**Kick-off: overhead trash rake for hydropower intakes**

Run-of-river stations lose head when leaves, reeds and driftwood clog their trash racks. Operators want a travelling rake machine that hangs above the intake, lowers a grab down the rack, closes it on the trash, lifts it and drops it into a skip. The deck below must stay free for vehicles. We expect to build 12 a year.

**What it must fit**
- Two concrete cross beams, 10 m apart, with level undersides that take anchors.
- Three rack bays at 3.5 m centres, with a flush face that stands at 80 to 90 degrees to the horizontal.
- Rack bars at 80 mm centres, 60 mm clear, with a gap on each bay's centre line.
- The rack's foot, 23 m below the beams.
- Side walls 250 mm outside the end bays: the grab may be 4.0 m wide at most, over everything on it.
- Supply of 380 V, three phases, 50 Hz, 12 kW.

**What it must do**
- Lift 1,500 kg of wet debris, with logs up to 400 mm thick.
- Rake at least 3.0 m of a bay's width in one drop.
- Lift at 9 m/min or faster, and travel loaded at 15 m/min or faster.
- Close the grab within 35 s.
- When fully raised, open and close with nothing lower than 5.5 m under the beams, so that the skip fits below.
- Keep the load up and the grab shut if the power fails.

**Limits**
- At most 6 t on the beams without debris, including whatever the machine runs on.
- Outdoors and wet, -10 to 45 °C, IP44.
- Nothing electrical under water.

Processes and suppliers are open.

The designer's answer:

### What the river asks of the hoist

The grab comes to about 1,809 kg. With 1,500 kg of debris the ropes lift 3,309 × 9.81 = 32.5 kN. The hoist with its trolleys adds about 2,330 kg, so 5.64 t rolls along the rail. Three bays at 3.5 m centres need 7.0 m of travel.

The worst case for the jaw is a log wedged between the tines and the frame's lower beam. I estimate 98 kN on it at full oil pressure, perhaps on only four tines.

### Four choices that shape the machine

| Choice | Taken | Rejected, and why |
|---|---|---|
| Lifting points | Two, 2.9 m apart | One: debris 0.8 m off centre gives 11.8 kN m, and with the centre of mass about 1.5 m below the pin the grab tips some 14° |
| Keeping them level | Two drums on one shaft line, one motor | Two separate hoists: any difference in speed tilts the grab |
| Closing the jaw | Two hydraulic cylinders | A direct closing rope lifts the grab once it pulls 17.7 kN. On the cylinders' 0.67 m lever that is 12 kN m, against 50 |
| Oil supply | Pump on the hoist, two hoses on a reel | A pump on the grab takes its motor under water |

### One rail across 10 m

The trolleys stand 3.92 m apart and carry 27.6 kN each on average; the drive's end carries some 2 kN more. With the debris in the middle the rail's greatest moment is about 27.6 × (10 - 1.96)² / 20 = 89 kN m, plus 9 for the rail's own weight. The rail is welded from a 400 × 10 head, an 8 × 370 web and a 130 × 20 foot, with I = 2.7 × 10⁸ mm⁴. Along the rail the foot sees 98 × 10⁶ × 231 / (2.7 × 10⁸) = 84 MPa, before the wheels' local bending. An 80° rack also pulls the rail sideways with 32.5 × sin 80° × cos 80° = 5.6 kN: the bending and twist have to be worked out, and the rail stiffened if need be. Ribbed wings hang it from the two concrete beams, whose anchors, eight M20 each, must be chosen for up to 54 kN a beam.

Eight 150 mm wheels run on the foot. Each end of the hoist hangs on a pin, so it can rock sideways and the wheels on both sides share the load. Four wheels are driven. Each 50 N m gearmotor works through 62/18 teeth: 50 × 3.44 / 0.075 = 2.3 kN, or about 2.15 kN after losses. Two give 4.3 kN. Accelerating at 0.3 m/s² takes 1.7 kN and rolling about 0.6. The driven wheels grip with roughly 27.6 × 0.12 = 3.3 kN in the wet, so an inverter ramps the motors.

### Lifting level

The 7.5 kW motor and 63.4:1 reducer give 4,400 N m at the drums. On a rope radius of 224.5 mm and two falls per rope that lifts 4,400 / 0.2245 × 2 = 39 kN, against 32.5. The spring brake holds 150 × 63.4 / 0.2245 × 2 = 85 kN.

Each 13 mm rope breaks at 106 kN and carries 8.1 kN a fall. Of 38 turns, 28 pay out over 20 m, so more than nine stay on. A long roller beside each drum takes the rope when a leaning rack draws the grab outward.

Welded drums never run quite true. Each therefore has two spherical roller bearings, and the shaft between them floats in two gear couplings. The reducer rides on the drive journal, with its torque lug between rubber buffers. That 75 mm journal sees 16 × 4.4 × 10⁶ / (π × 75³) = 53 MPa of shear, before the keyway's notch.

### A jaw that can bite a log

Bore 63 at 12 MPa pushes 37.4 kN. Two cylinders on a 674 mm lever give 50 kN m with the jaw open, and on 350 mm 26 kN m closed. All the debris at the tine tips would need 14.7 × 1.02 = 15 kN m. Fully out, the 45 mm rod buckles at π²EI/L² = 145 kN, 3.9 times its push.

The stroke is 688 mm and swings the jaw 72°. At 9 L/min two pistons of 3,117 mm² move at 24 mm/s. Pilot-operated check valves on the grab hold the jaw shut.

The 22 tines stand 160 mm apart. Each sits in a socket welded through a box beam, which takes the bending; one bolt only holds the tine in. With a log wedged on four tines I estimate 525 MPa in the arms, and up to 850 where the beam's corner passes through them. Arms, tine beam, tines and comb are therefore of wear steel. The welds at that corner are softer than the plate, and a crack there could drop the load: their strength and fatigue life have to be worked out, and the arms thickened until they hold, at some cost in weight.

### Staying on the bars

The comb's teeth are also 160 mm apart, twice the bar pitch, with one more at each end, a single bar pitch beyond the last. Those two stand in line with a tine, whose tip stops about 90 mm short of them. They are 12 mm thick and reach about 15 mm into the 60 mm gaps, with 24 mm free on each side. Travel encoders, corrected at each arm of the cable track, place the grab. The guide wheels' rims are 80 mm wide, so they can't drop into a gap. Plastic pads meet the side walls.

An open jaw pulls the grab forward. A 60 × 300 × 3,200 ballast bar of 452 kg behind the lower beam counters it. The grab still hangs an estimated 4.5° off plumb; it is drawn at 3°.

### Oil and current on the move

- **Hoses:** each has its own spool. The reel's 215 N m pulls 215 / 0.221 = 970 N, against about 260 N of hanging hose.
- **Supply:** two 24 mm round cables hang in loops from carriers, on saddles of 180 mm radius, 7.5 times their diameter.

### Pieces at twelve a year

That number pays for no moulds or patterns. Plates are laser-cut, sections sawn, round pieces turned, and most are welded.

| Pieces | Material | Process |
|---|---|---|
| Rail, hoist frame, grab frame | S355; thin panels and ballast S235 | Sawn sections and cut plate, welded |
| Jaw arms, tine beam, comb | Wear steel 450 HB | Cut, the beam bent wide; preheated for welding |
| Tines | Wear steel 450 HB | Cut, bolted in |
| Drums | S355 tube | Sawn, discs and journals welded in |
| Drive journal, wheel axles, pinions | 42CrMo4 | Turned, teeth hobbed |
| Travel wheels, line shaft | C45 | Turned, teeth hobbed |
| Cylinders | S355 barrels, C45 rods, cast iron pistons and heads | Turned, rods hard-chromed |
| Reel, hoods, cabinet | S235 | Cut, bent or rolled, welded |
| Grab pins / bushes | Stainless 420 / phosphor bronze | Turned |
| Rope roller bushes, side pads | Acetal | Turned, milled |

Jaw hubs and pivot bosses are bored in line after welding. The grab's box sections are welded tight and must bear 20 m of water. So are the jaw's two cross tubes, with a 5 mm disc on each end: left open, they would rust from inside.

Motors, reducers, power pack, valves, sheaves, grooved sleeves, ropes, hoses, bearings and switchgear are bought.

### Building and serving it

1. Weld, bore and paint the frames.
2. Fit pump, drums, line shaft and reducer into the hoist; then reel, hoods and cabinet.
3. Pin the trolleys to the hoist, slide it onto the rail from one end, then fit the end stops.
4. Bolt in the tines, pin the jaw and cylinders, reeve the ropes, connect the hoses.

The pump comes out through a side hatch, and a tine after one bolt. The grab's plain bearings have grease nipples and no seals: fresh grease pushes the silt out, so greasing can't be skipped.

### Verdict against the brief

The arms' corner welds and the rail's sideways load hold up the machine's release: the model below has the arms at 12 mm, not yet thickened. The comb's shape waits for the log test.

| Target | Verdict |
|---|---|
| 1,500 kg | Not met yet: the hoist lifts 39 kN against 32.5, but the jaw arms' corner welds aren't proven |
| Logs to 400 mm | To be tested. The tines open 840 mm ahead of the lower beam; logs near 100 mm may escape on an upright rack. The test must include these at 90°, and the comb's teeth be reshaped if any slips out |
| Rake 3.0 m | Met: 3.38 m over the tines, and 38 × 80 + 12 = 3,052 mm over the comb that enters the bars. Without its outermost teeth the comb would span only 2.89 m |
| Grab within 4.0 m | Met: 3.62 m over the pads |
| Beams, rack at 80 to 90° | Not shown: anchors and sideways load are still to be worked out |
| Three bays | Met: 7.0 m, with no spare. The buyer must say where within them the skip stands |
| Rack foot at 23 m | Met: 25.5 m, about 25.2 on an 80° rack |
| 5.5 m when dumping | Met: 4.93 m at the lowest point of the tines' swing |
| Deck free | Met: the whole machine hangs from the beams |
| Lift 9 m/min | Met: 10.7 |
| Travel 15 m/min | Met: 19.8 |
| Close in 35 s | Met: 29 s with warm oil; to be tested at -10 °C |
| Power failure | Met: spring brakes and check valves. The hoist's brake holds 85 kN against 32.5; the debris puts 15 / 0.7 = 21 kN on each cylinder, 6.9 MPa against the relief valves' 15 |
| 6 t | Met: 2.33 + 1.81 + 1.03 = 5.17 t, but 15% over my 4.5 t budget |
| 12 kW | Met for hoist and reel: 20 A at a power factor of 0.8 is 10.5 kW. The controller keeps pump and travel off meanwhile |
| IP44, wet | To be tested; the pump's box is vented, so the power pack itself is ordered to IP54 |
| -10 to 45 °C | Not shown: the closed cabinet's heat has to be worked out, and the motors ordered for 45 °C and IP44 |
| Nothing electrical under water | Met: the grab has no electrical part |

Two weak points remain. From full speed the ramp needs 0.33² / 0.6 = 0.18 m, but only 0.13 m lies between the end of travel and the buffers, so the controller creeps there. The jaw has no position sensor: a pressure switch reports that it has closed. A log trips it too, and loose trash could then fall on the deck. The controller therefore holds every raised grab over the water until the operator confirms that the jaw is shut or the deck is clear. This stays open: an oil meter beside the pump must show the jaw's position, or the buyer be asked to close the deck meanwhile.

design.py (build123d, millimetres) builds the pieces and their assembly, and ends with product, the parts list, where each made piece names the folder of its shop programs. Its other words: bodies: what moves as one, the first standing still; joins: how the copies of a body hold; joints: a tree, each at 0 in the pose drawn; stops: copies that meet at the end of a range; loops: pins that close a linkage; couples: gears, screws, belts and cables; cables: drawn only; order: each copy with the way it comes from, and how far; show: about six seconds of the product at work; stands: false if it is held, hung or bolted down; mounted: what a wall, door or bench holds; digs: goes into the ground; carries: the load of its use; yearly: how many are made in a year; spec: the ratings, loads, sizes and flows of such a product; drives: what moves each axis; tools: tool points with their payload. Part 1 of 6:

FILE: design.py
"""Monorail trash rack cleaner: rail, two trolleys, twin-drum rope hoist, hose reel and hydraulic grab.

x points toward the jaw, y runs along the rail, z is up from the grab's lowest point. Turned pieces are lists of (diameter, length)
along their axis, where a cone (step, mouth, length) opens the upper end of a step of the bore;
outlines are lists of corners (x, y) or (x, y, radius); stock sections are (width, height, wall, radius).
"""
import math

from build123d import *


X, Y, Z = Vector(1, 0, 0), Vector(0, 1, 0), Vector(0, 0, 1)
SIDES = (-1, 1)
LOW = (Align.CENTER, Align.CENTER, Align.MIN)
HIGH = (Align.CENTER, Align.CENTER, Align.MAX)


def along(point, angle, distance):
    """The point that lies a distance from another, at an angle from +x."""
    return (point[0] + distance * math.cos(math.radians(angle)), point[1] + distance * math.sin(math.radians(angle)))


def heading(a, b):
    return math.degrees(math.atan2(b[1] - a[1], b[0] - a[0]))


def on_circle(diameter, count, start=0):
    return [along((0, 0), start + 360 * k / count, diameter / 2) for k in range(count)]


def on_grid(width, height):
    return [(a * width / 2, b * height / 2) for a in SIDES for b in SIDES]


def length_of(turned):
    return sum(length for _, length in turned["outside"])


def nose(before, centre, radius, after):
    """The rounded corner that leads an outline clockwise round a pin."""
    come = heading(before, centre) + math.degrees(math.asin(radius / math.dist(before[:2], centre)))
    leave = heading(centre, after) - math.degrees(math.asin(radius / math.dist(after[:2], centre)))
    half = (come - leave) % 360 / 2
    return (*along(centre, come + 90 - half, radius / math.cos(math.radians(half))), radius)


def band(spine, depth, radii):
    """Outer and inner corners of a strip of even depth whose outer edge turns clockwise with these radii."""
    ways = [heading(a, b) for a, b in zip(spine, spine[1:])]
    outer, inner = [spine[0]], [along(spine[0], ways[0] - 90, depth)]
    for point, come, leave, radius in zip(spine[1:], ways, ways[1:], radii):
        half = (come - leave) % 360 / 2
        outer.append((*point, radius))
        inner.append((*along(point, come - 90 - half, depth / math.cos(math.radians(half))), radius - depth))
    return outer + [spine[-1]], inner + [along(spine[-1], ways[-1] - 90, depth)]


# ---------------------------------------------------------------- ranges
TRAVEL, BAY = (-3100, 3900), 3500  # two lengths and three rack bays are drawn
LIFT = (-800, 20000)
BLOCK_SWING = (-50, 120)  # the rope holds a sheave block upright; when slack, it leans until a spacer lies on the lug
WELD_PLAY = 0.4  # of a cut hole round what is welded into it
TUBE_PLAY, WIDE_TUBE_PLAY = 1.8, 3  # the same round or in a tube as it is sold
TUBE_SHIFT = TUBE_PLAY / 2  # the tube lies against one side of its hole

# ---------------------------------------------------------------- standard fasteners: across flats, head height, nut height
HEXAGON = {6: (10, 4, 5.2), 8: (13, 5.3, 6.8), 10: (16, 6.4, 8.4), 12: (18, 7.5, 10.8), 16: (24, 10, 14.8), 24: (36, 15, 21.5), 36: (55, 22.5, 31)}
CLEAR = {5: 5.5, 6: 6.6, 8: 9, 10: 11, 12: 13.5, 16: 17.5, 36: 37}
PITCH = {5: 0.8, 6: 1, 8: 1.25, 10: 1.5, 12: 1.75, 16: 2, 24: 3, 36: 4}
WASHER_12, WASHER_24 = (13, 24, 2.5), (25, 44, 4)
GREASE_THREAD, GREASE_WAY_D, GREASE_HOLE_D = (10, 1, 9), 9, 5  # size, pitch and depth for a nipple DIN 71412 A

# ---------------------------------------------------------------- rail and festoon
RAIL_Z, RAIL_START, RAIL_LENGTH = 5135, -5600, 6000
RAIL_FOOT, RAIL_WEB, RAIL_HEAD = (130, 20), (8, 370), (400, 10)
TREAD_Z = RAIL_Z + RAIL_FOOT[1]
ANCHOR_D = 22  # M20 anchors in the concrete
WING, WING_YS, WING_HOLES = (445, 300), (-4250, 5750), on_grid(240, 180)  # the rail hangs by these alone, under the concrete cross beams
WING_RIB, WING_RIB_OFF = (580, 110, 8, 20), 130  # length, height, thickness, tip; from the web to the anchors
STOP_ANGLE, STOP_HEIGHT = (160, 100, 12), 120
STOP_BOLTS, STOP_BUFFER_AT, STOP_GUSSET_T = [(42, 30), (42, 90)], 120, 10
STOP_AT = 110  # from the rail's end, which leaves 130 to brake in behind the end switches
END_FLAG, END_FLAG_PAST = (170, 170, 6), 20  # what an end switch senses, just past the range
WEB_HOLES = [(15 + up - RAIL_WEB[1] / 2, STOP_AT - back) for back, up in STOP_BOLTS]
BUFFER = dict(outside=[(12, 30), (70, 50)], edge=4)
TRACK_X, TRACK_TOP, TRACK_LENGTH = -580, RAIL_Z + 255, 5200
TRACK_SIZE, TRACK_WALL, TRACK_SLOT = 40, 2.5, 12
ARM_TUBE, ARM_LENGTH, ARM_FOOT = (30, 30, 3, 4), 602, (70, 70, 8)
ARM_YS = [-5310 + 1650 * k for k in range(7)]
CLAMP_Y, CARRIER_YS = -5470, (-4390, -3310, -2250, -1110)
CARRIER_BAR, CARRIER_BAR_DROP, CARRIER_T, CARRIER_NECK = (400, 30), 65, 4, 40
CARRIER_WHEEL_BASE, CARRIER_EAR = 240, (24, 54)
CARRIER_BUFFER = (28, 15)  # gathered carriers meet on these, and not on their cables
TOW_Y, TOW_HOLES, TOW_HOLE_D = 350, [(side * 55, -CARRIER_BAR_DROP) for side in SIDES], 12
# An arm before and one behind pull the towed carrier by slack chains, so that the hoist can rock on its hanger pins
TOW_SPREAD, TOW_POST_LENGTH, TOW_ARM_LENGTH, TOW_EYE_AT, TOW_EYE_UP, TOW_SAG = 320, 340, 250, 232, 18, 55
FESTOON_D, FESTOON_PITCH, FESTOON_SAG = 24, 34, 760
FESTOON_BEND = 7.5  # least inside radius of the round rubber crane cables where they flex over a saddle, in diameters
SADDLE_R, SADDLE_DROP, SADDLE_WIDTH, SADDLE_T = FESTOON_BEND * FESTOON_D, 325, 76, 3  # under the cables
FESTOON_R, FESTOON_TIE_AT = SADDLE_R + FESTOON_D / 2 + 0.5, 350  # a tie holds the two cables together on each leg and at the foot of each loop

# ---------------------------------------------------------------- trolleys
TIE_Z, TIE_PITCH, GAUGE, TROLLEY_T, TROLLEY_HALF = RAIL_Z - 60, 170, 236, 15, 250
TROLLEY_OUT = GAUGE / 2 + TROLLEY_T
TREAD_D, WHEEL_BASE, WHEEL_X = 150, 220, 23
WHEEL_Z = TREAD_Z + TREAD_D / 2
MODULE, WHEEL_TEETH, PINION_TEETH, BACKLASH = 3, 62, 18, 0.2
PINION_Z = WHEEL_Z + math.sqrt((MODULE * (WHEEL_TEETH + PINION_TEETH) / 2) ** 2 - (WHEEL_BASE / 2) ** 2)
WHEEL_BEARING = (40, 80, 30.2)  # 3208-2RS
WHEEL_BORE = [(80, 6.3), (83.5, 2.7), WHEEL_BEARING[1:]]  # groove for DIN 472 80
BEARING_X = WHEEL_X + 9
RIM_WIDTH = 30
DRIVEN_WHEEL = dict(outside=[(TREAD_D, 45), (176, 9), (MODULE * (WHEEL_TEETH + 2), RIM_WIDTH)], bore=WHEEL_BORE + [(72, 44.8)])
IDLE_WHEEL = dict(outside=[(TREAD_D, 45), (176, 20)], bore=WHEEL_BORE + [(72, 25.8)])
AXLE_SEAT_D, AXLE_X = 32, BEARING_X - 6
WHEEL_AXLE = dict(outside=[(40, 4.1), (37.5, 1.9), WHEEL_BEARING[::2], (50, 55.8), (AXLE_SEAT_D - 0.04, 13), (20, 6), (24, 28)])  # groove for DIN 471 40
PINION = dict(outside=[(MODULE * (PINION_TEETH + 2), 34)], bore=[(22, 34)], edge=0.6)
PINION_X, PINION_KEYWAY = 76, (6, 13.8)  # DIN 6885 6 x 6
GEARMOTOR_SPIGOT, GEARMOTOR_FLANGE, GEARMOTOR_HOLES = 95, (140, 10), on_circle(115, 4, 45)  # IEC B5 140 flange
TRAVEL_SWITCH, SWITCH_GAP, SWITCH_HOLES, SWITCH_FOOT = (40, 118, 40), 12, [(-15, 15), (15, 15)], 8  # EN 50041 case
SWITCH_Z = TRACK_TOP - SWITCH_GAP - TRAVEL_SWITCH[1]
END_SWITCH_Y = -195  # on each drive plate
TIE_HOLES = [(k * TIE_PITCH, 0) for k in (-1, 0, 1)]
AXLE_HOLES = [(side * WHEEL_BASE / 2, WHEEL_Z - TIE_Z) for side in SIDES]
IDLE_PLATE = [(-TROLLEY_HALF, -55, 40), (TROLLEY_HALF, -55, 40), (TROLLEY_HALF, 240, 40), (-TROLLEY_HALF, 240, 40)]
DRIVE_PLATE = IDLE_PLATE[:3] + [(90, 305, 60), (-90, 305, 60)] + IDLE_PLATE[3:]
TIE_SEAT_D = 40
TIE_END = [(36, 74), (30.5, 8), (TIE_SEAT_D - 0.15, 30)]
TIE_BOLT = dict(outside=TIE_END + [(64, GAUGE)] + TIE_END[::-1], edge=2)
CROSSHEAD, CROSSHEAD_FLATS = dict(outside=TIE_END + [(80, GAUGE)] + TIE_END[::-1], edge=2), 64
GAUGE_SPACER = dict(outside=[(54, 28)], bore=[(TIE_SEAT_D, 28)])
HANGER_Z, HANGER_R, HANGER_T, HANGER_TOP, HANGER_BORE = RAIL_Z - 180, 108, 20, 135, 50
HANGER_PIN = dict(outside=[(90, 12), (HANGER_BORE - 0.2, 98), (30.5, 8), (36, 42)], edge=2)
HANGER_BOSS = dict(outside=[(84, CROSSHEAD_FLATS - 1)], bore=[(HANGER_BORE, 28), (53, 7), (HANGER_BORE, 28)])  # greased through the pin
HANGER_OUT = CROSSHEAD_FLATS / 2 + HANGER_T
HANGER_GREASE_AT = HANGER_PIN["outside"][0][1] + HANGER_OUT
WASHER_36 = (37, 66, 5)

# ---------------------------------------------------------------- hoist frame (outlines are measured from the drum axis)
DRUM_Z, FRAME_END, BOX_END, PLATE_T = RAIL_Z - 580, 1970, 450, 20
TROLLEY_Y = FRAME_END - PLATE_T / 2
FRAME_HALF, FRAME_LOW, FRAME_TOP = 350, -340, 320
GIRDER, GIRDER_CAP_T = (100, 160, 4, 10), 15
GIRDER_X, GIRDER_UP = FRAME_HALF - GIRDER[0] / 2, FRAME_TOP - GIRDER[1] / 2
GIRDER_LENGTH = 2 * (FRAME_END - PLATE_T - GIRDER_CAP_T)
STUD_X, STUD_LOW, STUD_HIGH = 305, -288, 275
STUDS = [(side * x, up) for x, up in ((STUD_X, STUD_LOW), (GIRDER_X, STUD_HIGH)) for side in SIDES]
TIE_TUBE, TIE_TUBE_LENGTH, STUD_PLUG = (57, 5), GIRDER_LENGTH, 25
FRAME_STUD = dict(outside=[(44.5, STUD_PLUG), (56, GIRDER_CAP_T), (36, 14), (30.5, 8), (36, 42)], edge=2)
END_PLATE = [(-FRAME_HALF, FRAME_LOW, 25), (FRAME_HALF, FRAME_LOW, 25), (FRAME_HALF, 340, 40), (130, 405, 60), (55, 474, 50),
             (-55, 474, 50), (-130, 405, 60), (-FRAME_HALF, 340, 40)]
FLOOR_T, PANEL_T, PANEL_X = 4, 3, 335
PANEL_HEIGHT = FRAME_TOP - GIRDER[1] - FRAME_LOW - FLOOR_T
LID_WIDTH, LID_SCREW_X, LID_THREAD = 540, 70, 22
LID_SCREWS = on_grid(2 * LID_SCREW_X, 2 * BOX_END + PLATE_T)
HATCH_UPS = (-200, 110)  # the power pack is served and changed through the hatch
RUNG, RUNG_TOP, RUNG_YS = (40, 15), 284, (-1400, -800, 800, 1400)  # the cables lie on these
CABLE_WAY, CABLE_WAY_X = (150, 38), 175
CLEAT, CLEAT_Y, CLEAT_PITCH = (40, 100, 36), 600, 48
DUCT_D, DUCT_YS = 32, (405, 355)  # ways for the hoses through the side of the box
CABLE_CLIPS, CLIP_T, CLIP_TAB, LIMITER_CABLE_D = [(248, 190), (248, 45)], 1.5, 13, 12
GROMMET = dict(outside=[(36, 4), (DUCT_D, PANEL_T), (42, 4)], bore=[(21, PANEL_T + 8)], edge=0.5)
PAD, PAD_THREAD = (40, 60, 15), 12  # tapped pad
PACK_X, PACK_FEET = -100, on_grid(240, 500)

# ---------------------------------------------------------------- drums and ropes
DRUM_BEARING = (80, 140, 40)  # BS2-2216-2RS
HOUSING = dict(outside=[(169.7, PLATE_T), (240, 32)], bore=[(140, 46.2), (126, 5.8)])
FLOAT = 3  # rings this thick locate the middle bearings; the outer ones have none and float
HOUSING_SEAT_D, HOUSING_HOLES = 170, on_circle(205, 6)
CAP_D, CAP_BORE, CAP_T = 240, 126, 10
COVER_D, COVER_BORE, COVER_T = 350, 30, 10
COVER_OUT = CAP_T + COVER_T
DRUM_TUBE, DRUM_GAP, DRUM_DISC_T, DRUM_FLANGE_D, DIAPHRAGM_AT = (426, 7), 60, 6, 490, 200
DRUM_LENGTH = FRAME_END - BOX_END - 2 * (DRUM_GAP + DRUM_DISC_T)
DRUM_FROM = BOX_END + DRUM_GAP + DRUM_DISC_T
SHAFT_D, KEY, KEY_DEPTH, KEY_BACK = 75, (20, 12, 110), 7.5, 5  # DIN 6885 A 20 x 12
SHAFT_FIT = SHAFT_D - 0.06
JOURNAL_IN = 225  # from a frame plate's outer face to the journal's end inside the drum
BEARING_SEAT = FLOAT + DRUM_BEARING[2]
JOURNAL_BODY = [(92, JOURNAL_IN - BEARING_SEAT), (80.02, BEARING_SEAT)]  # m6
INNER_JOURNAL = dict(outside=JOURNAL_BODY + [(SHAFT_FIT, 128)])
DRIVE_END, DRIVE_END_THREAD = 340, 40  # the reducer rides on this end, and a bolt holds it there
DRIVE_JOURNAL = dict(outside=JOURNAL_BODY + [(SHAFT_FIT, DRIVE_END)])
TAIL_JOURNAL = dict(outside=JOURNAL_BODY + [(19.97, 44)])
DRIVE_KEY = (*KEY[:2], 280)
LINE_SHAFT = dict(outside=[(SHAFT_FIT, 118), (82, 398), (SHAFT_FIT, 118)])  # floats between two gear couplings
COUPLING = dict(outside=[(180, 18), (128, 62), (105, 51)], bore=[(SHAFT_D, 131)])  # the geared half, against its journal's shoulder
COUPLING_HUB = dict(outside=[(180, 18), (110, 102)], bore=[(SHAFT_D, 120)])  # the rigid half, against the line shaft's
COUPLING_Y, COUPLING_KEYWAY, COUPLING_HOLES = BOX_END - length_of(COUPLING), 42.4, on_circle(155, 8, 22.5)
COUPLING_SCREW_AT = 95
ROPE_D, ROPE_PITCH, ROPE_R, ROPE_Y, ROPE_TURNS = 13, 15, 224.5, 1450, 38
GROOVE_R, GROOVES, SLEEVE_D, ROPE_FLANK = 7, 44, 446, 2.5
COIL_START, COIL_D = ROPE_Y - (ROPE_TURNS - 0.5) * ROPE_PITCH, 2 * ROPE_R + ROPE_D
CLAMP, CLAMP_HEEL, CLAMP_ANGLES = (92, 40, 18), 12, (60, 120)  # the bolt pulls between the heel and the rope
CLAMP_LIFT = (COIL_D - DRUM_TUBE[0]) / 2 - PAD[2]
CLAMP_AT = COIL_START - 1 - PAD[1] / 2
GUIDE_D, GUIDE_WIDTH, GUIDE_Y, OUTLET = 494, 50, 1385, (222, -190)
OUTLET_SLOT = 28  # on a sloping rack the rope swings out to the roller
ANCHOR, ANCHOR_PIN_D, ANCHOR_T, SOCKET_LENGTH = (-250, -335), 25, 15, 190  # below the tie tube, so that the dead fall touches nothing as it sways
ANCHOR_LUG = [(-325, FRAME_TOP - GIRDER[1]), (-272, FRAME_TOP - GIRDER[1]), (-272, -200, 80), (-218, -305, 40), (-218, -367, 30), (-270, -367, 30),
              (-FRAME_HALF, -330, 35), (-FRAME_HALF, -240, 80)]
SOCKET_HALF, LOAD_PIN = 21, dict(outside=[(40, 30), (ANCHOR_PIN_D - 0.1, 40), (24, 27)])
CLIP_DROPS = (60, 140)  # under each wedge socket
ROLLER_FROM, ROLLER_LENGTH = 660, 990
ROLLER = dict(outside=[(83, ROLLER_LENGTH)], bore=[(77, 42), (73, ROLLER_LENGTH - 84), (77, 42)])
ROLLER_BUSH = dict(outside=[(108, 50), (77.1, 40)], bore=[(58, 90)], edge=2)
COLLAR = dict(outside=[(81, 22)], bore=[(58, 22)])

# ---------------------------------------------------------------- hoist drive, limiter, hood, cabinet
STAGES = ((232, 48), (150, 40), (105, 30))  # pitch radii of wheel and pinion, from the drum to the motor
STAGE_LINE = 176
SHAFT_AT = [along((0, 0), STAGE_LINE, sum(map(sum, STAGES[:k]))) for k in (1, 2, 3)]
MOTOR_AT = SHAFT_AT[2]
REDUCER = [(-800, -230, 15), (-400, -230), (-360, -272, 15), (266, -272, 60), (266, 272, 60), (-800, 272, 15)]
REDUCER_OFF, REDUCER_WIDTH, REDUCER_WALL, REDUCER_WEB_T = 50, 380, 30, 20
# The case's torque lug lies between two rubber buffers on a bracket of the end plate, and is free to follow the journal
TORQUE_SEAT, TORQUE_BRACKET, TORQUE_LUG_T = (310, -60, -150), (80, 40, 190), 30
TORQUE_BUFFER, TORQUE_BUFFER_FITTED, TORQUE_WASHER = (25, 80, 40), 38.5, (25, 80, 10)
MOTOR_D, MOTOR_LENGTH, COWL_D, COWL_LENGTH = 320, 610, 345, 320  # IEC 160
HOOD_T, HOOD_Y, HOOD_LENGTH, HOOD_Z, HOOD_HALF = 3, 980, 980, DRUM_Z + 140, 215
HOOD = [(-HOOD_HALF, 0), (-HOOD_HALF, 140), (-135, 235), (135, 235), (HOOD_HALF, 140), (HOOD_HALF, 0)]
BEND_R = 4
HOOD_ANGLE, HOOD_ANGLE_LENGTH, HOOD_ANGLE_YS = (110, 140, 8), 100, (1130, 1700)
HOOD_SIDE_X = MOTOR_AT[0] + HOOD_HALF
HOOD_BOLT_AT = -GIRDER_X - HOOD_SIDE_X
LIMITER, LIMITER_X, LIMITER_OFF, SHELF_DROP = (160, 160, 130), 20, 70, 55
BRACKET_T, SHELF, FOOT_HEIGHT, FOOT_HOLES = 6, (130, 205), 110, [(-50, 25), (50, 25)]
LIMITER_SCREWS = [(side * 40, 130) for side in SIDES]
TONGUE_WIDTH, LIMITER_SHAFT_D, ENCODER_HOLES = 70, 12, on_circle(50, 2)
OLDHAM, OLDHAM_AT, OLDHAM_BORE, OLDHAM_SCREWS = (40, 50), 9, 15, ((TAIL_JOURNAL["outside"][-1][0], 8), (LIMITER_SHAFT_D, 42))
BEARER, BEARER_X, BEARER_LENGTH = (60, 60, 4, 8), 215, 1050
CABINET_Y, CABINET_HALF, CABINET_DEPTH, CABINET_HEIGHT, CABINET_T = 2560, 285, 480, 650, 2
CABINET_Z = DRUM_Z + FRAME_LOW + BEARER[1] + PAD[2]
CABINET = [(CABINET_HALF, CABINET_DEPTH), (CABINET_HALF, 0), (-CABINET_HALF, 0), (-CABINET_HALF, CABINET_DEPTH)]
CABINET_EAVE, CABINET_BOLTS = 8, [(side * BEARER_X, y) for side in SIDES for y in (-60, 160)]
DOOR, DOOR_FRAME, DOOR_RIM, GASKET = (624, 708), (52, 8), (24, 4), (20, 6)  # rings: width, thickness; the rim stops the gasket's squeeze at a third
DOOR_SCREWS = [(i * (DOOR[0] - DOOR_RIM[0]) / 6, k * (DOOR[1] - DOOR_RIM[0]) / 6) for i in (-3, -1, 1, 3) for k in (-3, -1, 1, 3) if 3 in (abs(i), abs(k))]  # outside the gasket
DOOR_HOLE_D, BUTTON_D, BUTTON_AT = 8, 22.5, (0, 0)
STOP_BUTTON = dict(outside=[(22, 45), (32, 14), (42, 16)], edge=3)
DIN_RAIL, DIN_RAIL_ZS, DIN_SCREW_X = (480, 35, 7.5), (400, 265, 100), 225  # EN 60715 top hat rail
MOUNTING_BAR, MOUNTING_BAR_FROM, MOUNTING_BAR_LENGTH = (20, 8), 70, 360
EARTH_AT, DOOR_EARTH_AT, FRAME_EARTH_AT = (200, 480), (-100, 0), (320, 120)
# Switchgear: rail, place along it, (width, height, depth)
TERMINALS, BREAKER, CONTROL_BREAKER, PHASE_RELAY = (0, 0, (420, 55, 50)), (1, -178, (72, 85, 70)), (1, -112, (54, 85, 70)), (1, -70, (23, 85, 90))
CONTACTOR, SUPPLY, CONTROLLER = (1, -26, (55, 110, 115)), (1, 32, (40, 125, 115)), (1, 135, (140, 100, 75))
STARTERS, INVERTER = [(2, 84 * k, (78, 135, 110)) for k in (-2, -1, 0)], (2, 135, (140, 135, 140))
GLAND_D, GLAND_HOLE, GLANDS_AT = 32, 32.5, [(-225 + 50 * k, 560) for k in range(10)] + [(x, 610) for x in (-150, 100, 150)]  # M32 x 1.5

# ---------------------------------------------------------------- hose reel
REEL_X, REEL_Z, SPOOL_YS, SPOOL_WIDTH = 635, DRUM_Z - 165, (-785, -25), 290
HOSE_YS = [y + SPOOL_WIDTH / 2 for y in SPOOL_YS]
HOOP_D, HOOP_ROD, SPOKES, SPOKE_WIDTH, REEL_DISC_D, REEL_DISC_T = 560, 18, 8, 18, 390, 5
REEL_DISC_HOLES, SPOOL_TURN = on_circle(270, 24), (202.5, 0)
SPOOL_D, SPOOL_T, HOSE_D, HOSE_TURNS = 376, 3, 24, (11, 6)  # with the grab raised, the second layer ends in the middle of the spool
REEL_TUBE, REEL_FROM, REEL_LENGTH = (76, 8), -840, 1160
HOSE_R, REEL_PLUG = 221, 40
# Each hose is screwed to an elbow in its spool's flange and clipped to a spoke; a steel pipe leads there from the rotary union
ELBOW_AT, ELBOW_TURN, ELBOW_HOLE, ELBOW_EAR_R, ELBOW_STUB, ELBOW_NOSE_AT, ELBOW_DEPTH = (206, 0), 10, 18.5, 26, 38, 8, HOSE_D / 2 + CLIP_T
HOSE_TAIL_R, REEL_PIPE_D, PIPE_COUPLING_Y, PIPE_COUPLING_LENGTH = 203, 12, -110, 44
HOSE_CLIP_AT = (0, HOSE_TAIL_R + HOSE_D / 2 + CLIP_TAB)
REEL_STUB_D = 45
REEL_DRIVE_STUB, REEL_KEY, REEL_KEY_DEPTH = dict(outside=[(58, REEL_PLUG), (76, 10), (REEL_STUB_D - 0.04, 130)]), (14, 9, 80), 5.5  # DIN 6885 A 14 x 9
REEL_TAIL_STUB = dict(outside=[(58, REEL_PLUG), (76, 10), (50, 196)])
REEL_GEAR, REEL_GEAR_Y, REEL_GEAR_LOW, REEL_MOTOR_UP = (270, 410, 470), -950, -95, 180
REEL_MOTOR_D, REEL_MOTOR_LENGTH = 215, 370
MOUNT_T, MOUNT, MOUNT_Y, MOUNT_LOW = 12, (540, 380), -1130, REEL_Z - 125
MOUNT_X = REEL_X - REEL_GEAR[0] / 2
MOUNT_BOLTS = [(y, MOUNT_LOW + up) for y in (-1360, -1130) for up in (80, 320)]
GUSSET_YS, GUSSET_HEIGHT = (-1050, -890), 600
REEL_BRACKET_T, REEL_BEARING_HOLES = 20, on_grid(111, 111)  # FY 50 TF, for M16
INSERT, INSERT_SCREW_AT, REEL_SLOT = (50, 62, 52), 45, 60
REEL_BRACKET = [(FRAME_HALF - REEL_X, -160), (90, -110, 30), (90, 90, 30), (FRAME_HALF - REEL_X, 200)]
UNION_STAY, UNION_STAY_LENGTH, UNION_DROP, UNION_SCREW_AT = (40, 8), 70, 85, 46
UNION_OFF, UNION_PORTS, UNION_PORT_OUT, UNION_LUG = 6, (17, 63), 80, UNION_DROP - UNION_STAY[1] / 2
UNION_ROTOR, ROTOR_PORT_AT, ROTOR_PORT_OUT = dict(outside=[(70, 81), (100, 30)], bore=[(50, 111)]), 96, 68
REEL_HOOD_UP, REEL_GEAR_TOP = 200, REEL_GEAR_LOW + REEL_GEAR[1]
REEL_HOOD_R, REEL_HOOD_T, REEL_HOOD_SKIRT, REEL_HOOD_Y, REEL_HOOD_LENGTH, REEL_GABLE_UP = 132, 2, 40, -1870, 270, 20
HOOD_STRAP, HOOD_STRAP_LENGTH, HOOD_STRAP_HOLES = (50, 12), 570, (490, 545)
STRAP_THREADS = [(0, REEL_GEAR_TOP, REEL_GEAR_Y - REEL_HOOD_Y - at) for at in HOOD_STRAP_HOLES]

# ---------------------------------------------------------------- grab (measured from the height of the sheave axis, as if it hung plumb)
SHEAVE_X, SHEAVE_Z, TILT, GRAB_HALF = 25, DRUM_Z - 1900, 3, 1750
SHEAVE_R, SHEAVE_COVER_D, SHEAVE_COVER_T = 177, 405, 5
ROPE_GUARD, ROPE_GUARD_ANGLES = (6, 30), (-140, -40)
FORK_GAP, FORK_T, LUG_T, PIN_D = 54, 12, 15, 40
FORK_OUT = FORK_GAP / 2 + FORK_T
PIN_SLEEVE_D, PIN_WASHER = 48, (25, 50, 10)
PIN_SLEEVE = dict(outside=[(PIN_SLEEVE_D - 0.2, FORK_GAP)], bore=[(PIN_D, 23), (42, 8), (PIN_D, 23)], edge=0.5)  # clamped in the fork; grease passes through it
PIN = dict(outside=[(58, 8), (PIN_D - 0.1, 2 * FORK_OUT - 1), (20, 6), (24, 32)], edge=1.5)
PIN_GREASE_AT = PIN["outside"][0][1] + FORK_OUT
STRAP_WIDTH, STRAP_TOP, STRAP_PIN = 135, 78, (0, -320)
STRAP_SPACER, STRAP_SPACERS = (20, 3), [(side * 36, STRAP_PIN[1] + 84) for side in SIDES]
LUG_PIN = (70, STRAP_PIN[1])
TOP, FRONT, BACK, WAIST = -465, 105, -222, -125
LUG_R, LUG_BOSS = 66, dict(outside=[(80, FORK_GAP - 1)], bore=[(56, FORK_GAP - 1)])
LUG_BACK, LUG_FRONT, LUG_SHOULDER = -85, 95, -375
LUG_RIB, LUG_RIB_X = (65, 60, 8), 86  # ribs: length, height, thickness
SIDE_PLATE = [(BACK, TOP), (FRONT, TOP), (FRONT, -2490), (BACK, -2650), (BACK, -2128, 150), (WAIST, -1770, 300), (WAIST, -1036, 30), (BACK, -945, 30)]
OUTER_T, INNER_T, COLUMN_GAP, WHEEL_ROOM = 10, 5, 135, 118
BEAM_HALF = GRAB_HALF - OUTER_T - COLUMN_GAP - INNER_T
COLUMN_FLANGE, COLUMN_FLANGE_LENGTH, COLUMN_CAP = (6, 180), 2025, (345, 175, 10)
TOP_BEAM, CROSS_BEAM, LOWER_BEAM_TOP = (200, 150, 5, 10), (200, 300, 6, 12), -2130  # all box sections are welded tight, and bear 20 m of water
BEAM_X = FRONT - CROSS_BEAM[0] / 2
BAY_HEIGHT = TOP - TOP_BEAM[1] - LOWER_BEAM_TOP
BALLAST, BALLAST_X = (60, 300), -190  # behind the lower beam: it balances the open jaw and drives the comb into the trash
UPRIGHT, BACK_BAR, BACK_BAR_LAP = TOP_BEAM, (30, 8), 120
GUIDE_AXLES, GUIDE_RIM, GUIDE_RIM_WIDTH, GUIDE_WEB_T = [(-128, -680), (-128, -2344)], (377, 12), 80, 6
GUIDE_WHEEL_Y = GRAB_HALF - OUTER_T - WHEEL_ROOM / 2
GUIDE_HUB = dict(outside=[(100, 104)], bore=[(70, 104)])
GUIDE_BUSH = dict(outside=[(90, 6), (70.1, 44)], bore=[(60, 50)])
AXLE_HEAD_D = 100
AXLE_BOSS = dict(outside=[(120, OUTER_T), (180, 24)], bore=[(AXLE_HEAD_D, OUTER_T + 24)], edge=1.5)
INNER_BOSS = dict(outside=[(90, INNER_T), (110, COLUMN_GAP - WHEEL_ROOM)], bore=[(60, INNER_T + COLUMN_GAP - WHEEL_ROOM)])
GUIDE_AXLE = dict(outside=[(AXLE_HEAD_D - 0.2, 54), (59.8, 139)], edge=2)
AXLE_SINK, AXLE_GREASE_AT = (24, 15), 112  # the nipple lies sunk in the head and feeds the room between the bushes
KEEPER, KEEPER_PITCH, KEEPER_BITE, PIN_PROUD = (100, 30, 8), 70, 12, 20  # after DIN 15058
KEEPER_SLOT, KEEPER_THREAD = KEEPER[2] + 0.5, 18
SIDE_PAD_R, SIDE_PAD_BEVEL, PAD_SLEEVE = 8, 4, (17, 2)
SIDE_PAD, SIDE_PADS, SIDE_PAD_PITCH, SIDE_PAD_SINK = (115, 110, 58), [(-128, -880), (-128, -2187)], 64, (25, 26)
SIDE_PAD_SCREWS = [(x + side * SIDE_PAD_PITCH / 2, z) for x, z in SIDE_PADS for side in SIDES]
TOE, TOE_R, TOE_SLOPE, SHOE_LENGTH, SHOE_T, TOE_ROD_D = (-248, -2604), 55, 27, 135, 12, 25
TOE_ROD_LENGTH = GRAB_HALF - BEAM_HALF + 2 * (SHOE_T + 10)
COMB_TOP, COMB_T = LOWER_BEAM_TOP - CROSS_BEAM[1], 12
# A slim finger that enters the rack by 15 and lifts a log into the hollow before it, inside the tines' sweep
COMB_TOOTH = [(-255, COMB_TOP, 20), (85, COMB_TOP), (85, -2445), (-205, -2470, 100), (-325, -2610), (-332, -2606)]
TINE_PITCH, TINE_T, RIB_T, CHEEK_T = 160, 20, 5, 8
TINE_YS = [TINE_PITCH * (k - 10.5) for k in range(22)]
RAM_Y = 7.5 * TINE_PITCH
RIB_YS = [TINE_PITCH * k for k in range(-10, 11) if abs(abs(TINE_PITCH * k) - RAM_Y) > TINE_PITCH]
JAW_HALF = TINE_YS[-1] + 35
COMB_YS = [TINE_PITCH * k for k in (-9.5, *range(-9, 10), 9.5)]  # the outermost stand a single bar pitch beyond the rest
BACK_BAR_YS = [y for y in COMB_YS[1:-1] if abs(abs(y) - RAM_Y) > 110]
PIVOT, RAM_TOP, EAR = (309, -1816), (231, -647), (867, -1435)
PIVOT_NOSE_R, PIVOT_BRACKET_T, RAM_LUG_R, EAR_R = 88, 8, 52, 85
PIVOT_BRACKET_TOP, PIVOT_BRACKET_LOW, LAP, RAM_LUG_LOW, PIVOT_D = -970, -2050, 60, -755, 80
RAM_LUG_RIB, RAM_LUG_RIB_OFF = (105, 26, 8), 56
PIVOT_BOSS = dict(outside=[(112, 22), (150, 24)], bore=[(PIVOT_D, 46)], edge=1.5)  # bosses and hubs are bored in line after welding
PIVOT_SHIM = (PIVOT_D, 100, 3)  # picked to suit the two weldments
PIVOT_OUT = UPRIGHT[1] / 2 + PIVOT_BRACKET_T + 24
PIVOT_PIN = dict(outside=[(PIVOT_D - 0.2, 2 * PIVOT_OUT + PIN_PROUD + 4)], edge=2)
JAW_HUB = dict(outside=[(116, 104)], bore=[(92, 104)])
JAW_BUSH = dict(outside=[(112, 5.5), (92.1, 44.5)], bore=[(PIVOT_D, 50)])
RIB_START, RIB_DEPTH, RIB_RADII = (659, -1535), 100, (800, 260)
RIB_LEGS = ((-12, 252), (-36, 470), (-108, 368))  # heading and length of the outer edge's three straights
RIB_SPINE = [RIB_START]
for leg in RIB_LEGS:
    RIB_SPINE.append(along(RIB_SPINE[-1], *leg))
RIB_OUTER, RIB_INNER = band(RIB_SPINE, RIB_DEPTH, RIB_RADII)
SLAT_DEPTH, SLAT_FOOT, SLAT_THROAT_R = 60, 115, 150  # of the ribs between the cheeks; their feet spread on the tine beam
ARM_DEPTH, ARM_PROUD, ARM_COLLAR = 140, 30, 32  # arms and tine beam, of wear steel, bear the cylinders' full push on any four tines
SLAT_INNER, ARM_INNER, ARM_OUTER = [band(RIB_SPINE, depth, RIB_RADII)[1] for depth in (SLAT_DEPTH, ARM_DEPTH, -ARM_PROUD)]
ARM_R, ARM_SLOPE, ARM_REACH, KNEE_R, EAR_ROOT, EAR_FOOT_AT = 80, 41, 385, 150, (752, -1530, 25), 135
JAW_TUBE, JAW_TUBES, JAW_TUBE_LENGTH = (42, 3), [(848, -1641), (1044, -1752)], 2 * (JAW_HALF + CHEEK_T + 4)
TINE_SEAT = Location(RIB_INNER[-1], RIB_LEGS[-1][0] + 90)  # at the ribs' lower end: x outward, y up the rib
HEAD_SEAT = Location(along(RIB_START, RIB_LEGS[0][0] - 90, RIB_DEPTH / 2), RIB_LEGS[0][0])  # at their upper end
TINE_BEAM, TINE_BEAM_AT, BEAM_CAP_T = (160, 160, 5, 20), (25, 95), 5  # wear steel is bent wide, and the windows keep clear of the bends
TINE_BEAM_HALF, TINE_BEAM_TOP = JAW_HALF - BEAM_CAP_T, TINE_BEAM_AT[1] + TINE_BEAM[1] / 2
TINE_CHANNEL = [(side * TINE_BEAM[0] / 2, up * TINE_BEAM[1] / 2) for side, up in ((-1, 0), (-1, 1), (1, 1), (1, 0))]
# Each tine's shank stands in a socket that is welded through the beam and takes the bending; one bolt holds it up against the cap
TINE_SOCKET, TINE_SOCKET_LENGTH, TINE_X, SOCKET_CAP_T, TINE_THREAD = (70, 30, 3, 6), 172, 36, 6, 28
TINE_TOP = TINE_BEAM_AT[1] + TINE_SOCKET_LENGTH / 2
TINE_WINDOW = (TINE_SOCKET[0] + TUBE_PLAY, TINE_SOCKET[1] + TUBE_PLAY, 5.5)
TINE_WINDOWS = [(TINE_X - TINE_BEAM_AT[0] - TUBE_SHIFT, TINE_BEAM_HALF + y) for y in TINE_YS]
TINE = [(5, TINE_TOP - 4), (22, TINE_TOP), (50, TINE_TOP), (67, TINE_TOP - 4), (67, -15, 300), (44, -270, 300), (9, -449), (5, -449)]
HEAD_BAR = (6, RIB_DEPTH)
HEAD_BAR_MIDDLE, HEAD_BAR_END = 2 * (RAM_Y - FORK_OUT), JAW_HALF + CHEEK_T - RAM_Y - FORK_OUT
JAW_GUSSET, JAW_GUSSET_T = [(0, 0), (0, 300), (-20, 300), (-125, 20), (-125, 0)], 6
VALVE_PLATE, VALVE_UP, VALVE_BLOCK, VALVE_SCREWS = (180, 360, 15), -740, (160, 260, 100), on_grid(120, 220)
VALVE_PORT_OUT, VALVE_PORT_OFF, VALVE_INLET, VALVE_PLATE_UP, VALVE_Y = 70, 24, 125, 45, sum(HOSE_YS) / 2
HOSE_POST, HOSE_POST_Z, HOSE_POST_THREAD = (40, 205), TOP - TOP_BEAM[1] / 2, 22  # one under the middle of each spool takes the reel's pull off the fittings
HOSE_CLAMP, HOSE_CLAMP_OFF, HOSE_DIP = (40, 60, 36), 24, 30

# ---------------------------------------------------------------- cylinders, 63 / 45 x 688 (measured from the upper pin)
RAM_LENGTH, RAM_ANGLE = math.dist(RAM_TOP, EAR), heading(RAM_TOP, EAR)
BORE, ROD_D, BARREL_D = 63, 45, 76  # fully out, the rod would buckle at 3.9 times its push
EYE_R, EYE_WIDTH, EYE_BORE, BASE_EYE_FOOT, ROD_EYE_FOOT, ROD_EYE_THREAD = 42, 50, 56, 62, 85, 41
EYE_BLEND, EYE_SCREW_AT = 12, 67
EYE_BUSH = dict(outside=[(EYE_BORE + 0.09, FORK_GAP - 1)], bore=[(PIN_SLEEVE_D, 23), (50, 7), (PIN_SLEEVE_D, 23)], edge=0.8)  # with a grease groove
RAM_BASE = dict(outside=[(BARREL_D, 25), (BORE - 0.2, 10)], edge=2)
BARREL_FROM = BASE_EYE_FOOT + 25
BARREL = dict(outside=[(BARREL_D, 815)], bore=[(BORE, 785), (69, 6), (68, 24)], edge=0.5, cone=(0, 65.9, 5.4))  # from honed tube; the seals go in over 15 degrees
GLAND = dict(outside=[(62.9, 6), (58.2, 4), (62.9, 9), (68, 22), (64.5, 6), (80, 20)],
             bore=[(45.1, 28), (53, 6.3), (45.1, 25.4), (53.6, 5.3), (48, 2)])  # grooves for O-ring, rod seal and wiper
WIPER = dict(outside=[(53.8, 5), (47.6, 3)], bore=[(46.5, 5), (ROD_D - 0.8, 3)], edge=0.4)  # its lip stands out of the head
GLAND_FROM = BARREL_FROM + length_of(BARREL) + 20 - length_of(GLAND)
GLAND_PIN, GLAND_PIN_HOLES = (6, 8), on_circle(67, 2, 90)  # for a pin spanner
PISTON = dict(outside=[(62.6, 4), (60, 9.7), (62.6, 4.3), (53, 9), (62.6, 5), (60, 13)], bore=[(24, 45)])  # grooves for guide ring and seal; relieved where it passes the port
ROD = dict(outside=[(24, 22), (20, 5), (23.96, 20), (20, 3.4), (23.96, 19.6), (ROD_D, 756), (20, 5), (24, 27)], edge=1.5)  # from ground bar
ROD_FROM = RAM_LENGTH - ROD_EYE_FOOT + 32 - length_of(ROD)
PISTON_FROM = ROD_FROM + 25
STROKE = (BASE_EYE_FOOT + length_of(RAM_BASE) - ROD_FROM, GLAND_FROM - PISTON_FROM - length_of(PISTON))  # rod on the base, piston on the head
PORT_D, BASE_PORT, ROD_PORT, PIPE_STAY_AT = 14, 115, 846, 300
PIPE, PIPE_OFF, PIPE_FROM = (18, 2), 85, 265
PIPE_HOLE_D, PIPE_SHORT, PORT_SPIGOT = 18.2, 5, 4
PIPE_LENGTH, PORT_PIPE_AT = ROD_PORT - PIPE_SHORT - PIPE_FROM, PIPE_OFF - BARREL_D / 2 + PORT_SPIGOT
PORT_POST, PORT_BORE = dict(outside=[(PORT_D - 0.1, PORT_SPIGOT), (30, 72)]), 8
PIPE_STAY = dict(outside=[(30, 72)])
HOSE_END, RAM_HOSE_D, PACK_HOSE_D = 44, 16, 20
HOSE_BENDS = {HOSE_D: 180, PACK_HOSE_D: 130, RAM_HOSE_D: 85}  # least inside radii of EN 853 2ST DN12, 2SN DN10 and EN 857 2SC DN8
NIPPLE_SEAT = (1, 14.3, 5.4)  # the 24 degree cone of ISO 8434-1 12L, inside M18 x 1.5
NIPPLE = dict(outside=[(PORT_D - 0.1, PORT_SPIGOT), (24, 14), (15.5, 3), (18, 12)], bore=[(PORT_BORE, 26), (12, 7)], edge=0.8, cone=NIPPLE_SEAT)


# ================================================================ sketches that many pieces share
def outline(corners):
    with BuildSketch() as sketch:
        with BuildLine():
            Polyline([corner[:2] for corner in corners], close=True)
        make_face()
        for x, y, *radius in corners:
            if radius:
                fillet(sketch.vertices().sort_by_distance((x, y, 0))[0], radius[0])
    return sketch.sketch


def is_groove(steps, k, sign):
    return 0 < k < len(steps) - 1 and steps[k][1] <= 12 and all(sign * (steps[n][0] - steps[k][0]) > 0 for n in (k - 1, k + 1))


def contour(steps, edge, sign, cone=None, cone_end=-1):
    """(radius, z) along an outside (sign 1) or a bore (sign -1). Ends and shoulders have lead-in chamfers; grooves stay square."""
    points, z = [], 0
    for k, (diameter, length) in enumerate(steps):
        r = diameter / 2
        for other, at, way in ((k - 1, z, 1), (k + 1, z + length, -1)):
            other += (other - k) * is_groove(steps, other, sign)
            rise = sign * (r - steps[other][0] / 2) if 0 <= other < len(steps) else math.inf
            size = max(0, min(edge, rise / 2, length / 4))
            mouth, depth = (cone[1] / 2, cone[2]) if cone and (k, way) == (cone[0], cone_end) else (r - sign * size, size)
            points += [(mouth, at), (r, at + way * depth)][::way] if depth else [(r, at)]
        z += length
    return points


def half_section(outside, bore=(), edge=1, cone=None):
    """What a turned piece is revolved from."""
    skin = contour(outside, edge, 1)
    core = contour(bore, edge, -1, cone) if bore else [(0, 0), (0, skin[-1][1])]
    with BuildSketch(Plane.XZ) as sketch:
        add(outline(skin + core[::-1]))
    return sketch.sketch


def hollow_section(width, height, wall, radius):
    with BuildSketch() as sketch:
        RectangleRounded(width, height, radius)
        RectangleRounded(width - 2 * wall, height - 2 * wall, radius - wall, mode=Mode.SUBTRACT)
    return sketch.sketch


def tube_section(diameter, wall):
    with BuildSketch() as sketch:
        Circle(diameter / 2)
        Circle(diameter / 2 - wall, mode=Mode.SUBTRACT)
    return sketch.sketch


def tube_holes(places, diameter, play_side=1):
    with BuildSketch() as sketch, Locations(*[(x, y + play_side * TUBE_SHIFT) for x, y in places]):
        Circle((diameter + TUBE_PLAY) / 2)
    return sketch.sketch


def disc_in_tube(diameter, wall):
    """It clears the tube all round, and is centred by three nibs that are ground to suit."""
    with BuildSketch() as sketch:
        Circle((diameter - WIDE_TUBE_PLAY) / 2 - wall)
        with PolarLocations(diameter / 2 - wall, 3, 30):
            Rectangle(20, 20)
        Circle((diameter - WELD_PLAY) / 2 - wall, mode=Mode.INTERSECT)
    return sketch.sketch


def angle_section(width, height, wall):
    return outline([(0, 0), (width, 0), (width, wall), (wall, wall), (wall, height), (0, height)])


def finned_section(diameter, fins):
    with BuildSketch() as sketch:
        Circle(0.43 * diameter)
        with PolarLocations(0.45 * diameter, fins):
            Rectangle(0.1 * diameter, 5)
    return sketch.sketch


def tooth_gaps(teeth):
    """The gaps between involute teeth of 20 degrees; one tooth lies on +x."""
    pitch = MODULE * teeth / 2
    base, root, past_tip = pitch * math.cos(math.radians(20)), pitch - 1.25 * MODULE, pitch + 1.2 * MODULE

    def half_gap(r):
        roll = [math.acos(min(base / at, 1)) for at in (pitch, r)]
        return math.degrees((math.pi * MODULE / 2 + BACKLASH) / (2 * pitch) - math.tan(roll[0]) + roll[0] + math.tan(roll[1]) - roll[1])

    start = max(base, root + 0.25 * MODULE)
    radii = [start + (past_tip - start) * share for share in (0, 0.1, 0.3, 0.6, 1)]
    foot = half_gap(start) - math.degrees(0.1 * MODULE / root)
    with BuildSketch() as gap:
        with BuildLine():
            for side in SIDES:
                flank = [along((0, 0), side * half_gap(r), r) for r in radii]
                Line(along((0, 0), side * foot, root), flank[0])
                Spline(flank)
            Line(*[along((0, 0), side * half_gap(past_tip), past_tip) for side in SIDES])
            ThreePointArc([along((0, 0), turn, root) for turn in (-foot, 0, foot)])
        make_face()
    with BuildSketch() as sketch:
        with PolarLocations(0, teeth, 180 / teeth):
            add(gap.sketch)
    return sketch.sketch


def keeper_holes(pin_d):
    """The two screws of a keeper plate that lies on the +y side of a pin."""
    return [(side * KEEPER_PITCH / 2, pin_d / 2 - KEEPER_BITE + KEEPER[1] / 2) for side in SIDES]


def at_tine_seat(x, y):
    return tuple((TINE_SEAT * Pos(x, y)).position)[:2]


def grease_way(outlet, start=0):
    """What is drilled out of a pin: the nipple's thread, a way along the axis and a cross hole toward +x."""
    with BuildPart(mode=Mode.PRIVATE) as way:
        with Locations((0, 0, start)):
            Cylinder(GREASE_THREAD[0] / 2, GREASE_THREAD[2], align=LOW)
        Cylinder(GREASE_WAY_D / 2, outlet + GREASE_HOLE_D, align=LOW)
        with Locations((0, 0, outlet + GREASE_HOLE_D)):
            Cone(GREASE_WAY_D / 2, 0, 0.3 * GREASE_WAY_D, align=LOW)
        with Locations(Plane((0, 0, outlet), z_dir=X)):
            Cylinder(GREASE_HOLE_D / 2, 50, align=LOW)
    return way.part


# ================================================================ rail
def make_rail_foot():
    with BuildPart() as piece:
        with BuildSketch():
            Rectangle(*RAIL_FOOT)
        extrude(amount=RAIL_LENGTH)
    return piece.part


def make_rail_web():
    with BuildPart() as piece:
        with BuildSketch():
            Rectangle(*RAIL_WEB)
        extrude(amount=RAIL_LENGTH)
        with Locations(Plane.YZ), Locations(*WEB_HOLES):
            Hole(CLEAR[16] / 2)
    return piece.part


def make_rail_head():
    with BuildPart() as piece:
        with BuildSketch():
            Rectangle(*RAIL_HEAD)
        extrude(amount=RAIL_LENGTH)
    return piece.part


def make_end_stop():
    with BuildPart() as piece:
        extrude(angle_section(*STOP_ANGLE), STOP_HEIGHT)
        with Locations(Plane.YZ), Locations(*STOP_BOLTS):
            Hole(CLEAR[16] / 2)
        with Locations(Plane.XZ), Locations((STOP_BUFFER_AT, STOP_HEIGHT / 2)):
            Hole(CLEAR[12] / 2)
    return piece.part


def make_stop_gusset():
    width, height, wall = STOP_ANGLE
    with BuildPart() as piece:
        extrude(outline([(0, 0), (width, 0), (width, wall), (wall, height), (0, height)]), STOP_GUSSET_T)
    return piece.part


def make_track_arm():
    with BuildPart() as piece:
        extrude(hollow_section(*ARM_TUBE), ARM_LENGTH)
    return piece.part


def make_tow_post():
    with BuildPart() as piece:
        extrude(hollow_section(*ARM_TUBE), TOW_POST_LENGTH)
    return piece.part


def make_tow_arm():
    with BuildPart() as piece:
        extrude(hollow_section(*ARM_TUBE), TOW_ARM_LENGTH)
        with Locations(Plane.XZ), Locations((0, TOW_EYE_AT)):
            Hole(CLEAR[8] / 2)
    return piece.part


def make_arm_foot():
    with BuildPart() as piece:
        with BuildSketch():
            RectangleRounded(*ARM_FOOT[:2], 8)
        extrude(amount=ARM_FOOT[2])
    return piece.part

def make_anchor_wing():
    with BuildPart() as piece:
        with BuildSketch():
            RectangleRounded(*WING, 10)
        extrude(amount=RAIL_HEAD[1])
        with Locations(*WING_HOLES):
            Hole(ANCHOR_D / 2)
    return piece.part


def make_rib(length, height, thickness, tip=8):
    with BuildPart() as piece:
        extrude(outline([(0, 0), (length, 0), (length, tip), (tip, height), (0, height)]), thickness)
    return piece.part


def make_wing_rib():
    return make_rib(*WING_RIB)


def make_end_flag():
    with BuildPart() as piece:
        half = END_FLAG[1] / 2
        extrude(outline([(0, -half), (END_FLAG[0], -half, 8), (END_FLAG[0], half, 8), (0, half)]), END_FLAG[2])
    return piece.part


# ================================================================ trolleys
def make_idle_plate():
    with BuildPart() as piece:
        extrude(outline(IDLE_PLATE), TROLLEY_T)
        with Locations(*TIE_HOLES):
            Hole(TIE_SEAT_D / 2)
        with Locations(*AXLE_HOLES):
            Hole(AXLE_SEAT_D / 2)
        with Locations((0, SWITCH_Z - TIE_Z)), Locations(*SWITCH_HOLES):
            Hole(2.5)
    return piece.part


def make_drive_plate():
    with BuildPart() as piece:
        extrude(outline(DRIVE_PLATE), TROLLEY_T)
        with Locations(*TIE_HOLES):
            Hole(TIE_SEAT_D / 2)
        with Locations(*AXLE_HOLES):
            Hole(AXLE_SEAT_D / 2)
        with Locations((0, PINION_Z - TIE_Z)):
            Hole(GEARMOTOR_SPIGOT / 2)
            with Locations(*GEARMOTOR_HOLES):
                Hole(4)
        with Locations((END_SWITCH_Y, SWITCH_Z - TIE_Z)), Locations(*SWITCH_HOLES):
            Hole(2.5)
    return piece.part


def make_driven_wheel():
    with BuildPart() as piece:
        revolve(half_section(**DRIVEN_WHEEL), Axis.Z)
        extrude(tooth_gaps(WHEEL_TEETH), length_of(DRIVEN_WHEEL), mode=Mode.SUBTRACT)
    return piece.part


def make_idle_wheel():
    with BuildPart() as piece:
        revolve(half_section(**IDLE_WHEEL), Axis.Z)
    return piece.part


def make_wheel_axle():
    with BuildPart() as piece:
        revolve(half_section(**WHEEL_AXLE), Axis.Z)
    return piece.part


def make_pinion():
    with BuildPart() as piece:
        revolve(half_section(**PINION), Axis.Z)
        extrude(tooth_gaps(PINION_TEETH), length_of(PINION), mode=Mode.SUBTRACT)
        Box(PINION_KEYWAY[1], PINION_KEYWAY[0], length_of(PINION), align=(Align.MIN, Align.CENTER, Align.MIN), mode=Mode.SUBTRACT)
    return piece.part


def make_tie_bolt():
    with BuildPart() as piece:
        revolve(half_section(**TIE_BOLT), Axis.Z)
    return piece.part


def make_crosshead():
    with BuildPart() as piece:
        revolve(half_section(**CROSSHEAD), Axis.Z)
        Box(100, CROSSHEAD_FLATS, length_of(CROSSHEAD), align=LOW, mode=Mode.INTERSECT)
    return piece.part


def make_gauge_spacer():
    with BuildPart() as piece:
        revolve(half_section(**GAUGE_SPACER), Axis.Z)
    return piece.part


def make_hanger():
    with BuildPart() as piece:
        with BuildSketch():
            Circle(HANGER_R)
            Rectangle(2 * HANGER_R, HANGER_TOP, align=(Align.CENTER, Align.MIN))
        extrude(amount=HANGER_T)
        Hole(HANGER_BORE / 2)
    return piece.part


def make_hanger_pin():
    with BuildPart() as piece:
        revolve(half_section(**HANGER_PIN), Axis.Z)
        add(grease_way(HANGER_GREASE_AT), mode=Mode.SUBTRACT)
    return piece.part


def make_hanger_boss():
    with BuildPart() as piece:
        revolve(half_section(**HANGER_BOSS), Axis.Z)
    return piece.part


# ================================================================ hoist frame
def make_frame_plate():
    with BuildPart() as piece:
        extrude(outline(END_PLATE), PLATE_T)
        Hole(HOUSING_SEAT_D / 2)
        with Locations(*HOUSING_HOLES):
            Hole(CLEAR[12] / 2)
        with Locations(*STUDS):
            Hole(CLEAR[36] / 2)
        with Locations((0, HANGER_Z - DRUM_Z)):
            Hole((HANGER_BOSS["outside"][0][0] + WELD_PLAY) / 2)
    return piece.part


def make_end_plate():
    with BuildPart() as piece:
        add(make_frame_plate())
        with Locations(*CABLE_CLIPS):
            Hole(3)
    return piece.part


def make_reducer_plate():
    with BuildPart() as piece:
        add(make_frame_plate())
        with Locations(FRAME_EARTH_AT):
            Hole(3)
        with BuildSketch(), Locations(*[(side * CABLE_WAY_X, FRAME_TOP) for side in SIDES]):
            RectangleRounded(*CABLE_WAY, 8, align=(Align.CENTER, Align.MAX))
        extrude(amount=PLATE_T, mode=Mode.SUBTRACT)
    return piece.part
